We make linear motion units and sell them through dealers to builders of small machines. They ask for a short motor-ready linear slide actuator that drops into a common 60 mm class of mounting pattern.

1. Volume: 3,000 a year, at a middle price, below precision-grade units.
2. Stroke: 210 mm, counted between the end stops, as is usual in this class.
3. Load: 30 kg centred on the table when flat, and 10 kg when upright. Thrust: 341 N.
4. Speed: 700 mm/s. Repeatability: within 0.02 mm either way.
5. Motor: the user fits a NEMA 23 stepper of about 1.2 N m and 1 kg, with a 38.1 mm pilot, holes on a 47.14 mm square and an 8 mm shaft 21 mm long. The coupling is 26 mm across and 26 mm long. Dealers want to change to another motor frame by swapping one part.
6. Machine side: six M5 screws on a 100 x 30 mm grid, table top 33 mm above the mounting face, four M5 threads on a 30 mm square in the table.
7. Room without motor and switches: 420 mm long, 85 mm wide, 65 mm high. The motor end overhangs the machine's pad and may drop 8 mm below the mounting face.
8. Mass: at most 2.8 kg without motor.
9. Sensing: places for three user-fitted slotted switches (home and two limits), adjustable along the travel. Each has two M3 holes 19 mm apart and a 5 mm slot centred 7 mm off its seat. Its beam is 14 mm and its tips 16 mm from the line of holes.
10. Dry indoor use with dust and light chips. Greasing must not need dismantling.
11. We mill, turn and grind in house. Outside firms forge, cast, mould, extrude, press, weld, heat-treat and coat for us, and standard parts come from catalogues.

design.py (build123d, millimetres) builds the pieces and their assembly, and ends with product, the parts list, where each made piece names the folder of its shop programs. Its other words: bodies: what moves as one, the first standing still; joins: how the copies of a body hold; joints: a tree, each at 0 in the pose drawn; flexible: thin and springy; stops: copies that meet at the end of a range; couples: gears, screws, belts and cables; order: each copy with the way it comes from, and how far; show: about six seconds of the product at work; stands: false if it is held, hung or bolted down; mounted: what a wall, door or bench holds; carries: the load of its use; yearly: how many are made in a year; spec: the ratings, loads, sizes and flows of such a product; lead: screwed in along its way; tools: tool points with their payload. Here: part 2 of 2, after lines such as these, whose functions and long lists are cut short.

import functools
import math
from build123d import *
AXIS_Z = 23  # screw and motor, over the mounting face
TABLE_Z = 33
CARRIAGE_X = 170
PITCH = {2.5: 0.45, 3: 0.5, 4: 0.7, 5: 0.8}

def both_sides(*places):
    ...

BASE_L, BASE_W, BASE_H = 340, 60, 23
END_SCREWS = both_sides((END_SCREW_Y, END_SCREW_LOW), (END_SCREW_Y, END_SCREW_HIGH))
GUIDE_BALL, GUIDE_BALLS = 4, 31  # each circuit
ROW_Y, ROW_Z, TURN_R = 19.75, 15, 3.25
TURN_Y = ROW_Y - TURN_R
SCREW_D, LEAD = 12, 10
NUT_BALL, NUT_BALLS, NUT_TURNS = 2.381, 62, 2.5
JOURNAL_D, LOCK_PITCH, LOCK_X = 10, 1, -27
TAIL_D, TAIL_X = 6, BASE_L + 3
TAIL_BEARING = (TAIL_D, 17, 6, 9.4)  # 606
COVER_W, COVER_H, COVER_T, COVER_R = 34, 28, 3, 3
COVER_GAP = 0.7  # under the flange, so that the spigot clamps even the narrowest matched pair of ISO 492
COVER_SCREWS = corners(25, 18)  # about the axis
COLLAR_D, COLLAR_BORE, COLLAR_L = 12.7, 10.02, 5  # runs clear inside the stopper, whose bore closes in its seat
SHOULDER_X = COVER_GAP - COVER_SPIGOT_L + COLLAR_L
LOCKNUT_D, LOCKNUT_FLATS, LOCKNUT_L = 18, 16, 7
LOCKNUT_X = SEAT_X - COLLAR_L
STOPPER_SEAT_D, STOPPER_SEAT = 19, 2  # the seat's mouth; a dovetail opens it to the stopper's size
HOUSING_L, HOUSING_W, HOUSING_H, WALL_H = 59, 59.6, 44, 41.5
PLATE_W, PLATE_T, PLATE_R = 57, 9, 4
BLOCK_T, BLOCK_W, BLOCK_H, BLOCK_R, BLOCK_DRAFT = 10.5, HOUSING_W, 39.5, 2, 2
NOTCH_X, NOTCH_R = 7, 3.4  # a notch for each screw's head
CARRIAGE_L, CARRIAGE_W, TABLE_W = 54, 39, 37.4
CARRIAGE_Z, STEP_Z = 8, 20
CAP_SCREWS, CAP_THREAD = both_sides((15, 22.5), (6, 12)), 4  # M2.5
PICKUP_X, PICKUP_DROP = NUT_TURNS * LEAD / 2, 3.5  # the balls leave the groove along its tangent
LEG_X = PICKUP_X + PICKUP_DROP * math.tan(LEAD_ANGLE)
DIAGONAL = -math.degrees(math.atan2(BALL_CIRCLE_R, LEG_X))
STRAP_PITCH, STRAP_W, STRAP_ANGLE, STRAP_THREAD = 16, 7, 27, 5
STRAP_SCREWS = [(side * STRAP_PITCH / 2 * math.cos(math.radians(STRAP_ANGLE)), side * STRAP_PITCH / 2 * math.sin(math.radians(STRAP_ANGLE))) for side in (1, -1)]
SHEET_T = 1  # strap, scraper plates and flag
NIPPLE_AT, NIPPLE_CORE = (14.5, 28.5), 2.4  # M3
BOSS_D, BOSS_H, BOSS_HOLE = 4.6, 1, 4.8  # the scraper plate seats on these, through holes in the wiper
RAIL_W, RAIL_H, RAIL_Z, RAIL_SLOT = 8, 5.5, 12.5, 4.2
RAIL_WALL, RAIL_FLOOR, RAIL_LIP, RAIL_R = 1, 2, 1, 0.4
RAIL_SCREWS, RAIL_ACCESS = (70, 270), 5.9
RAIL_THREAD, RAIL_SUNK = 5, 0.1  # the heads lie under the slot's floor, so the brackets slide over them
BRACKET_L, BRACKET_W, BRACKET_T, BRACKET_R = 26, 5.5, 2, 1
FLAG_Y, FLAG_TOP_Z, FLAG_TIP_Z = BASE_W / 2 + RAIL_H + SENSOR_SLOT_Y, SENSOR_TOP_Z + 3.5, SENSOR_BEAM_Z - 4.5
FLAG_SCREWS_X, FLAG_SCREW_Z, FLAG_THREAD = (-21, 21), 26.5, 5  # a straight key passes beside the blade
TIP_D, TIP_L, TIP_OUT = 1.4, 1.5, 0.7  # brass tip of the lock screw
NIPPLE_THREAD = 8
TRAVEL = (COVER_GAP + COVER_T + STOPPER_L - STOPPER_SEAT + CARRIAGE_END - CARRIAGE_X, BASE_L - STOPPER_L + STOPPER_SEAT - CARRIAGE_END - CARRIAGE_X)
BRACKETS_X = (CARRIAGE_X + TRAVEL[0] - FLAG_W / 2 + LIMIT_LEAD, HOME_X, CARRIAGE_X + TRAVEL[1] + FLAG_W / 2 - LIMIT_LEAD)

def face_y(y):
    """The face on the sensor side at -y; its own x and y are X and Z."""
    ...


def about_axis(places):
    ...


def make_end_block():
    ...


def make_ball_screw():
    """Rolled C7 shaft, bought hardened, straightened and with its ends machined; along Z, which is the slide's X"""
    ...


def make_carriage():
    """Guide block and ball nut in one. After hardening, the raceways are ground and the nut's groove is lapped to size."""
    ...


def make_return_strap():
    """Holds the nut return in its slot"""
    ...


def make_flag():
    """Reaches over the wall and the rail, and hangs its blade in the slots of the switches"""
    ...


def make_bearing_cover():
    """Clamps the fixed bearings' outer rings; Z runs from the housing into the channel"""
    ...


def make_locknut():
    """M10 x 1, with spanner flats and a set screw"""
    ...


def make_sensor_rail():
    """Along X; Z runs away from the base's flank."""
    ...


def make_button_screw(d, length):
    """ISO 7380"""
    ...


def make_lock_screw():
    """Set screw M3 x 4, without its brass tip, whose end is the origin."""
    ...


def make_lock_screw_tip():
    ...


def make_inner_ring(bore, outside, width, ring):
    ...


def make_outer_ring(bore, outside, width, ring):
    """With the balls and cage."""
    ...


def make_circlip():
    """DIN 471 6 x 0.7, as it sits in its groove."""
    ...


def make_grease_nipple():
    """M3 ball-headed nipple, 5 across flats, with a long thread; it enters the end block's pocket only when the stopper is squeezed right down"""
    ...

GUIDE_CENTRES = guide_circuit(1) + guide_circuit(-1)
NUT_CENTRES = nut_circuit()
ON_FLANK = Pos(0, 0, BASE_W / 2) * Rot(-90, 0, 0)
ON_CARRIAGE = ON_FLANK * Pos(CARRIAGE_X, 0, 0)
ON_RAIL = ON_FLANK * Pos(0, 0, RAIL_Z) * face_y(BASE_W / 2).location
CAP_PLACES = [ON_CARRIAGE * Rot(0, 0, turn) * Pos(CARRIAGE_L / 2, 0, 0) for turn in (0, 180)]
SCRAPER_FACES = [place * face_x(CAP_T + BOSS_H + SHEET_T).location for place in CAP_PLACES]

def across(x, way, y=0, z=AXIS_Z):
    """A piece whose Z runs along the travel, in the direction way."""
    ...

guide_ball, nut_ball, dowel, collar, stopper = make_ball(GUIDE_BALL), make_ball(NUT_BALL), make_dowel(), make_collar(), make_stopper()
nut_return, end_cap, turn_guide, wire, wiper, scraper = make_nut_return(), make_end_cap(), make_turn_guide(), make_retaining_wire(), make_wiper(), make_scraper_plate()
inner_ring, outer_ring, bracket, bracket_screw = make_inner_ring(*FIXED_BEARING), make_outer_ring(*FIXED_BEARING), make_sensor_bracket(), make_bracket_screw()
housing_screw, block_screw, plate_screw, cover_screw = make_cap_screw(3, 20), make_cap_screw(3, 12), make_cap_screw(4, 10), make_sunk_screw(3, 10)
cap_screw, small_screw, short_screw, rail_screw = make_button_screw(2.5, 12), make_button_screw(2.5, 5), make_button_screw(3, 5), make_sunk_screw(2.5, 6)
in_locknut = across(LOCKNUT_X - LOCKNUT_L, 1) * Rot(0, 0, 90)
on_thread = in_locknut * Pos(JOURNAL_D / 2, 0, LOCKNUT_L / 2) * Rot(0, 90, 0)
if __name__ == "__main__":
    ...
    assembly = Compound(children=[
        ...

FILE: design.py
        across(COVER_GAP, 1) * make_bearing_cover(),  # Bearing cover-1
        *[across(COVER_GAP + COVER_T, 1, y, z) * cover_screw for y, z in about_axis(COVER_SCREWS)],  # Cover screw
        ON_FLANK * Pos(BASE_L, 0, 0) * make_end_block(),  # End block-1
        *[across(BASE_L + NOTCH_X, 1, y, z) * block_screw for y, z in END_SCREWS],  # Block screw
        across(TAIL_X, 1) * make_outer_ring(*TAIL_BEARING),  # Support bearing outer ring-1
        across(TAIL_X, 1) * make_inner_ring(*TAIL_BEARING),  # Support bearing inner ring-1
        across(TAIL_X + TAIL_BEARING[2], 1) * make_circlip(),  # Circlip-1
        across(COVER_GAP + COVER_T - STOPPER_SEAT, 1) * stopper,  # Stopper-1
        across(BASE_L + STOPPER_SEAT, -1) * stopper,  # Stopper-2
        across(0, 1) * make_ball_screw(),  # Ball screw-1
        *[across(x, 1) * collar for x in (SHOULDER_X - COLLAR_L, LOCKNUT_X)],  # Collar
        in_locknut * make_locknut(),  # Locknut-1
        on_thread * make_lock_screw(),  # Lock screw-1
        on_thread * make_lock_screw_tip(),  # Lock screw tip-1
        ON_CARRIAGE * make_carriage(),  # Carriage-1
        *[ON_CARRIAGE * Pos(centre) * nut_ball for _, centre in NUT_CENTRES],  # Nut ball
        *[ON_CARRIAGE * Rot(0, 0, DIAGONAL + turn) * nut_return for turn in (0, 180)],  # Nut return
        ON_CARRIAGE * Pos(0, 0, CARRIAGE_Z - SHEET_T) * Rot(0, 0, STRAP_ANGLE) * make_return_strap(),  # Return strap-1
        *[ON_CARRIAGE * Pos(x, y, CARRIAGE_Z - SHEET_T) * Rot(180, 0, 0) * small_screw for x, y in STRAP_SCREWS],  # Strap screw
        *[ON_CARRIAGE * Pos(centre) * guide_ball for _, centre in GUIDE_CENTRES],  # Guide ball
        *[place * end_cap for place in CAP_PLACES],  # End cap
        *[place * Pos(0, y, z) * turn_guide for place in CAP_PLACES for y, z in both_sides((TURN_Y, ROW_Z))],  # Turn guide
        *[ON_CARRIAGE * Pos(0, 0, ROW_Z) * Rot(0, 0, turn) * wire for turn in (0, 180)],  # Retaining wire
        *[face * Pos(0, 0, -SHEET_T - BOSS_H) * wiper for face in SCRAPER_FACES],  # Wiper
        *[face * Pos(0, 0, -SHEET_T) * scraper for face in SCRAPER_FACES],  # Scraper plate
        *[face * Pos(place) * cap_screw for face in SCRAPER_FACES for place in CAP_SCREWS],  # Cap screw
        SCRAPER_FACES[0] * Pos(NIPPLE_AT) * make_grease_nipple(),  # Grease nipple-1
        SCRAPER_FACES[1] * Pos(NIPPLE_AT) * make_button_screw(3, NIPPLE_THREAD),  # Grease plug-1
        ON_CARRIAGE * make_flag(),  # Flag-1
        *[ON_CARRIAGE * face_y(TABLE_W / 2 + SHEET_T).location * Pos(x, FLAG_SCREW_Z) * short_screw for x in FLAG_SCREWS_X],  # Flag screw
        ON_RAIL * make_sensor_rail(),  # Sensor rail-1
        *[ON_RAIL * Pos(x, 0, RAIL_FLOOR - RAIL_SUNK) * rail_screw for x in RAIL_SCREWS],  # Rail screw
        *[ON_RAIL * Pos(x, 0, RAIL_H - RAIL_LIP - BRACKET_T) * bracket for x in BRACKETS_X],  # Sensor bracket
        *[ON_RAIL * Pos(x, 0, RAIL_FLOOR + 3) * bracket_screw for x in BRACKETS_X],  # Bracket screw
    ])


def way(x, y, z):
    return [x, z, -y]


def spot(x, y, z):
    return [x, z, BASE_W / 2 - y]


def copies(name, *numbers):
    return [f"{name}-{k}" for k in numbers]


def every(name, count):
    return copies(name, *range(1, count + 1))


def guide_balls(leg, side=None):
    """The balls of one leg of the circuits, the deepest in its cap or bore first."""
    balls = [(centre.X * (1 if leg == 3 else -1), k) for k, (on, centre) in enumerate(GUIDE_CENTRES) if on == leg and (side is None or side * centre.Y > 0)]
    return [f"Guide ball-{k + 1}" for _, k in sorted(balls)]


def returning_nut_balls():
    return [f"Nut ball-{k + 1}" for k, (on, _) in enumerate(NUT_CENTRES) if on > 0]


def fed_nut_balls():
    """With the screw in the nut, the loaded balls drop through the return's far hole and wind along the groove, the deepest first."""
    hole = [way(LEG_X - PICKUP_X, 0, -PICKUP_DROP), way(0, 0, CARRIAGE_Z - AXIS_Z)]
    return [{"put": [f"Nut ball-{k + 1}"], "path": [way(PICKUP_X - centre.X, 0, 0), *hole], "lead": LEAD, "at": AXIS_AT} for k, (on, centre) in enumerate(NUT_CENTRES) if on == 0]


def put(names, direction, travel):
    return {"put": names, "from": direction, "travel": travel}


def one_by_one(names, direction, travel):
    return [put([name], direction, travel) for name in names]


def made(folder, material, finish, **more):
    return {"folder": folder, "material": material, "finish": finish, **more}


def thread(male, d, pitch, start, end):
    return {"male": male, "d": d, "pitch": pitch, "from": start, "to": end}


FAR, NEAR, TOP, UNDER, RAIL_SIDE, FLOOR_SIDE = way(1, 0, 0), way(-1, 0, 0), way(0, 0, 1), way(0, 0, -1), way(0, -1, 0), way(0, 1, 0)
OFF_PARTING = way(math.sin(math.radians(DIAGONAL)), -math.cos(math.radians(DIAGONAL)), 0)
AXIS_AT = spot(0, 0, AXIS_Z)
FIXED_NAME, TAIL_NAME = "angular contact ball bearing 7900A 2RZ DB, 10 x 22 x 6, sealed and greased for life, matched back to back with light preload", "deep groove ball bearing 606ZZ, 6 x 17 x 6"
SCREW_NAME = "rolled ball screw shaft 12 x 10, C7, hardened and straightened, ends machined for a fixed and a floating bearing"
LOCK_NAME = "set screw with brass tip M3 x 4, socket 1.5"
BLACK_STEEL, BLUE_BLACK_STEEL = "blackened steel", "#1e222c blackened steel"
BLACK_PAINT, BLACK_ANODISED, BLACK_PLASTIC = "#1c1f28 paint", "#1c1f28 anodised", "black plastic"

product = {
    "name": "LK2A60-23 ball screw slide, 210 mm stroke",
    "yearly": 3000,
    "pieces": {
        "Base": made("base", "steel C45", BLUE_BLACK_STEEL),  # C45 stands for S55C
        "Motor housing": made("motor_housing", "aluminium A356", BLACK_PAINT),
        "Motor plate": made("motor_plate", "aluminium 6061-T6", BLACK_ANODISED),
        "End block": made("end_block", "aluminium A356", BLACK_PAINT),
        "Bearing cover": made("bearing_cover", "steel C45", BLACK_STEEL),
        "Stopper": made("stopper", "TPU", "black rubber"),
        "Collar": made("collar", "free-cutting steel 11SMnPb30", BLACK_STEEL),
        "Locknut": made("locknut", "free-cutting steel 11SMnPb30", BLACK_STEEL, threads=[thread(False, JOURNAL_D, LOCK_PITCH, [0, 0, 0], [0, 0, LOCKNUT_L])]),
        "Carriage": made("carriage", "case-hardening steel 16MnCr5", BLACK_STEEL),
        "Nut return": made("nut_return", "acetal (POM)", BLACK_PLASTIC),
        "Return strap": made("return_strap", "steel DC01", BLACK_STEEL),
        "End cap": made("end_cap", "acetal (POM)", BLACK_PLASTIC),
        "Turn guide": made("turn_guide", "acetal (POM)", BLACK_PLASTIC),
        "Retaining wire": made("retaining_wire", "stainless spring steel 301", "stainless steel", flexible=True),
        "Wiper": made("wiper", "rubber NBR", "black rubber"),
        "Scraper plate": made("scraper_plate", "steel DC01", BLACK_STEEL),
        "Flag": made("flag", "steel DC01", BLACK_STEEL),
        "Sensor rail": made("sensor_rail", "aluminium 6063-T6", BLACK_ANODISED),
        "Sensor bracket": made("sensor_bracket", "steel DC01", BLACK_STEEL),
        "Ball screw": {"bought": SCREW_NAME, "material": "steel S55C, groove 58 HRC", "finish": "bright steel", "grams": 312,
                       "threads": [thread(True, JOURNAL_D, LOCK_PITCH, [0, 0, LOCK_X], [0, 0, LOCKNUT_X])]},
        "Guide ball": {"bought": f"BALL {GUIDE_BALL}"},
        "Nut ball": {"bought": f"BALL {NUT_BALL}"},
        # A preloaded pair, back to back. Each outer ring includes its bearing's balls, cage and seals
        "Fixed bearing outer ring": {"bought": FIXED_NAME, "material": "bearing steel", "finish": "bright steel", "grams": 6},
        "Fixed bearing inner ring": {"bought": FIXED_NAME, "material": "bearing steel", "finish": "bright steel", "grams": 3},
        "Support bearing outer ring": {"bought": TAIL_NAME, "material": "bearing steel", "finish": "bright steel", "grams": 4.3},
        "Support bearing inner ring": {"bought": TAIL_NAME, "material": "bearing steel", "finish": "bright steel", "grams": 1.7},
        "Circlip": {"bought": "shaft circlip DIN 471 6 x 0.7, groove 5.7 x 0.8", "material": "spring steel", "finish": "blackened spring steel", "grams": 0.14, "flexible": True},
        "Dowel": {"bought": "hardened dowel pin 3 m6 x 10, steel, ISO 8734", "material": "hardened steel, 60 HRC", "finish": "ground steel", "grams": 0.55},
        "Lock screw": {"bought": LOCK_NAME, "material": "steel, 45H", "finish": "black steel", "grams": 0.12, "threads": [thread(True, 3, PITCH[3], [0, 0, TIP_OUT], [0, 0, 4])]},
        "Lock screw tip": {"bought": LOCK_NAME, "material": "brass", "finish": "brass", "grams": 0.02},
        "Grease nipple": {"bought": "grease nipple M3, straight, thread 8 long", "material": "brass", "finish": "brass", "grams": 0.7, "threads": [thread(True, 3, PITCH[3], [0, 0, -NIPPLE_THREAD], [0, 0, 0])]},
        "Housing screw": {"bought": "ISO4762 M3x20", "finish": BLACK_STEEL},
        "Block screw": {"bought": "ISO4762 M3x12", "finish": BLACK_STEEL},
        "Plate screw": {"bought": "ISO4762 M4x10", "finish": BLACK_STEEL},
        "Cover screw": {"bought": "ISO10642 M3x10", "finish": BLACK_STEEL},
        "Cap screw": {"bought": "ISO7380 M2.5x12", "finish": BLACK_STEEL},
        "Strap screw": {"bought": "ISO7380 M2.5x5", "finish": BLACK_STEEL},
        "Rail screw": {"bought": "ISO10642 M2.5x6"},
        "Flag screw": {"bought": "ISO7380 M3x5", "finish": BLACK_STEEL},
        "Grease plug": {"bought": "ISO7380 M3x8", "finish": BLACK_STEEL},
        "Bracket screw": {"bought": "ISO4026 M3x3", "finish": BLACK_STEEL},
    },
    "bodies": {
        "frame": ["Base-1"],
        "screw": ["Ball screw-1", *every("Collar", 2), *every("Fixed bearing inner ring", 2), "Support bearing inner ring-1", "Circlip-1", "Locknut-1", "Lock screw-1", "Lock screw tip-1"],
        "carriage": ["Carriage-1", *every("Nut ball", NUT_BALLS), *every("Nut return", 2), "Return strap-1", *every("Strap screw", 2), *every("Guide ball", 2 * GUIDE_BALLS),
                     *every("End cap", 2), *every("Turn guide", 4), *every("Retaining wire", 2), *every("Wiper", 2), *every("Scraper plate", 2), *every("Cap screw", 8),
                     "Grease nipple-1", "Grease plug-1", "Flag-1", *every("Flag screw", 2)],
    },
    "joins": [*([dowel, "Base-1", "press"] for dowel in every("Dowel", 4)), ["Stopper-1", "Bearing cover-1", "press"], ["Stopper-2", "End block-1", "press"],
              ["Nut return-1", "Nut return-2", "press"], ["Circlip-1", "Ball screw-1", "snap"], *([wire, "End cap-1", "snap"] for wire in every("Retaining wire", 2))],
    # Sold as a bare axis: the motor, coupling, switches and their cables are the buyer's, so there are no drives and no cables.
    # The screw runs back under load: standing upright, the slide needs a motor with a brake.
    "joints": [
        {"name": "screw", "type": "hinge", "on": "frame", "moves": "screw", "at": AXIS_AT, "axis": NEAR, "range": [end * 360 / LEAD for end in TRAVEL]},
        {"name": "carriage", "type": "slide", "on": "frame", "moves": "carriage", "at": spot(CARRIAGE_X, 0, ROW_Z), "axis": FAR, "range": list(TRAVEL)},
    ],
    "couples": [{"follows": "carriage", "drive": "screw", "ratio": LEAD / 360, "between": ["Nut ball-21", "Ball screw-1"]}],
    "stops": [{"joint": "carriage", "at": TRAVEL[0], "between": ["Scraper plate-2", "Stopper-1"]}, {"joint": "carriage", "at": TRAVEL[1], "between": ["Scraper plate-1", "Stopper-2"]}],
    "order": [
        # Grease keeps the balls in the return and the caps until these are fitted.
        {"group": "return", "steps": [{"put": ["Nut return-1"]}, *one_by_one(returning_nut_balls(), OFF_PARTING, 8), put(["Nut return-2"], OFF_PARTING, 10)]},
        *({"group": f"cap {k}", "steps": [{"put": [f"End cap-{k}"]}, *one_by_one(guide_balls(leg), inward, 10), put(copies("Turn guide", 2 * k - 1, 2 * k), inward, 10)]}
          for k, leg, inward in ((1, 1, NEAR), (2, 3, FAR))),
        {"group": "carriage", "steps": [
            {"put": ["Carriage-1"]},
            put(["@cap 1"], FAR, 10), *one_by_one(guide_balls(2), NEAR, 60), put(["@cap 2"], NEAR, 10),
            *one_by_one(guide_balls(0, 1), FLOOR_SIDE, 8), put(["Retaining wire-1"], FLOOR_SIDE, 10),
            *one_by_one(guide_balls(0, -1), RAIL_SIDE, 8), put(["Retaining wire-2"], RAIL_SIDE, 10),
            put(["Wiper-1"], FAR, 5), put(["Scraper plate-1"], FAR, 5), put(copies("Cap screw", 1, 2, 3, 4), FAR, 15), put(["Grease nipple-1"], FAR, 12),
            put(["Wiper-2"], NEAR, 5), put(["Scraper plate-2"], NEAR, 5), put(copies("Cap screw", 5, 6, 7, 8), NEAR, 15), put(["Grease plug-1"], NEAR, 12),
            {**put(["Ball screw-1"], NEAR, 220), "lead": LEAD, "at": AXIS_AT},
            *fed_nut_balls(), put(["@return"], UNDER, 20), put(["Return strap-1"], UNDER, 5), put(every("Strap screw", 2), UNDER, 8)]},
        {"group": "housing", "steps": [
            {"put": ["Motor housing-1"]},
            *(put([f"Fixed bearing outer ring-{k}", f"Fixed bearing inner ring-{k}"], FAR, 16) for k in (1, 2)),
            put(["Bearing cover-1"], FAR, 5), put(every("Cover screw", 4), FAR, 12), put(["Stopper-1"], FAR, 5)]},
        {"group": "end block", "steps": [{"put": ["End block-1"]}, put(["Stopper-2"], NEAR, 5)]},
        {"put": ["Base-1"]},
        put(copies("Dowel", 1, 2), NEAR, 8), put(copies("Dowel", 3, 4), FAR, 8),
        # The dowels locate housing and end block within 0.015. Each has its bearing on the screw, and the carriage run up to it, before it is screwed down.
        # The cover's screws get 0.35 N m.
        put(["@carriage"], NEAR, 360), put(["Collar-1"], NEAR, 55), put(["@housing"], NEAR, 80),
        *({"put": [f"Housing screw-{k + 1}"], "path": [way(-21, 0, 0), way(0, math.copysign(12, y), 0)]} for k, (y, _) in enumerate(END_SCREWS)),
        put(["Collar-2"], NEAR, 50), put(["Locknut-1"], NEAR, 45), put(["Lock screw-1", "Lock screw tip-1"], TOP, 20),
        put(["@end block"], FAR, 45), put(["Support bearing outer ring-1", "Support bearing inner ring-1"], FAR, 10), put(["Circlip-1"], FAR, 5),
        put(every("Block screw", 4), FAR, 15),
        put(["Motor plate-1"], NEAR, 6), put(every("Plate screw", 4), NEAR, 18),
        put(["Sensor rail-1"], RAIL_SIDE, 5), put(every("Rail screw", 2), RAIL_SIDE, 12),
        put(["Sensor bracket-2"], NEAR, 110), put(["Sensor bracket-1"], NEAR, 80), put(["Sensor bracket-3"], FAR, 70), put(every("Bracket screw", 3), RAIL_SIDE, 8),
        put(["Flag-1"], TOP, 12), put(every("Flag screw", 2), RAIL_SIDE, 10),
    ],
    "show": [{"move": {"screw": 100 * 360 / LEAD}, "seconds": 1.5}, {"move": {"screw": -100 * 360 / LEAD}, "seconds": 3}, {"move": {"screw": 0}, "seconds": 1.5}],
    "tools": [{"on": "Carriage-1", "at": spot(CARRIAGE_X, 0, TABLE_Z), "payload_kg": 30}],
    "carries": [{"on": ["Carriage-1"], "newtons": 300, "way": UNDER}],
    "stands": False,
    "mounted": ["Base-1"],
    "spec": {
        "size": [HOUSING_L + PLATE_T + BASE_L + BLOCK_T, PLATE_W, BASE_W / 2 + FLAG_Y + SHEET_T / 2],
        "grams": 2690,
        "mates": [["Motor plate-1", "NEMA 23"]],
        "work": [{"drive": "screw", "by": "motor", "out": "carriage", "travel": 210, "newtons": 341, "rated": 1200}],
        "loads": [{"on": "Carriage-1", "newtons": 341, "way": FAR}],
    },
}
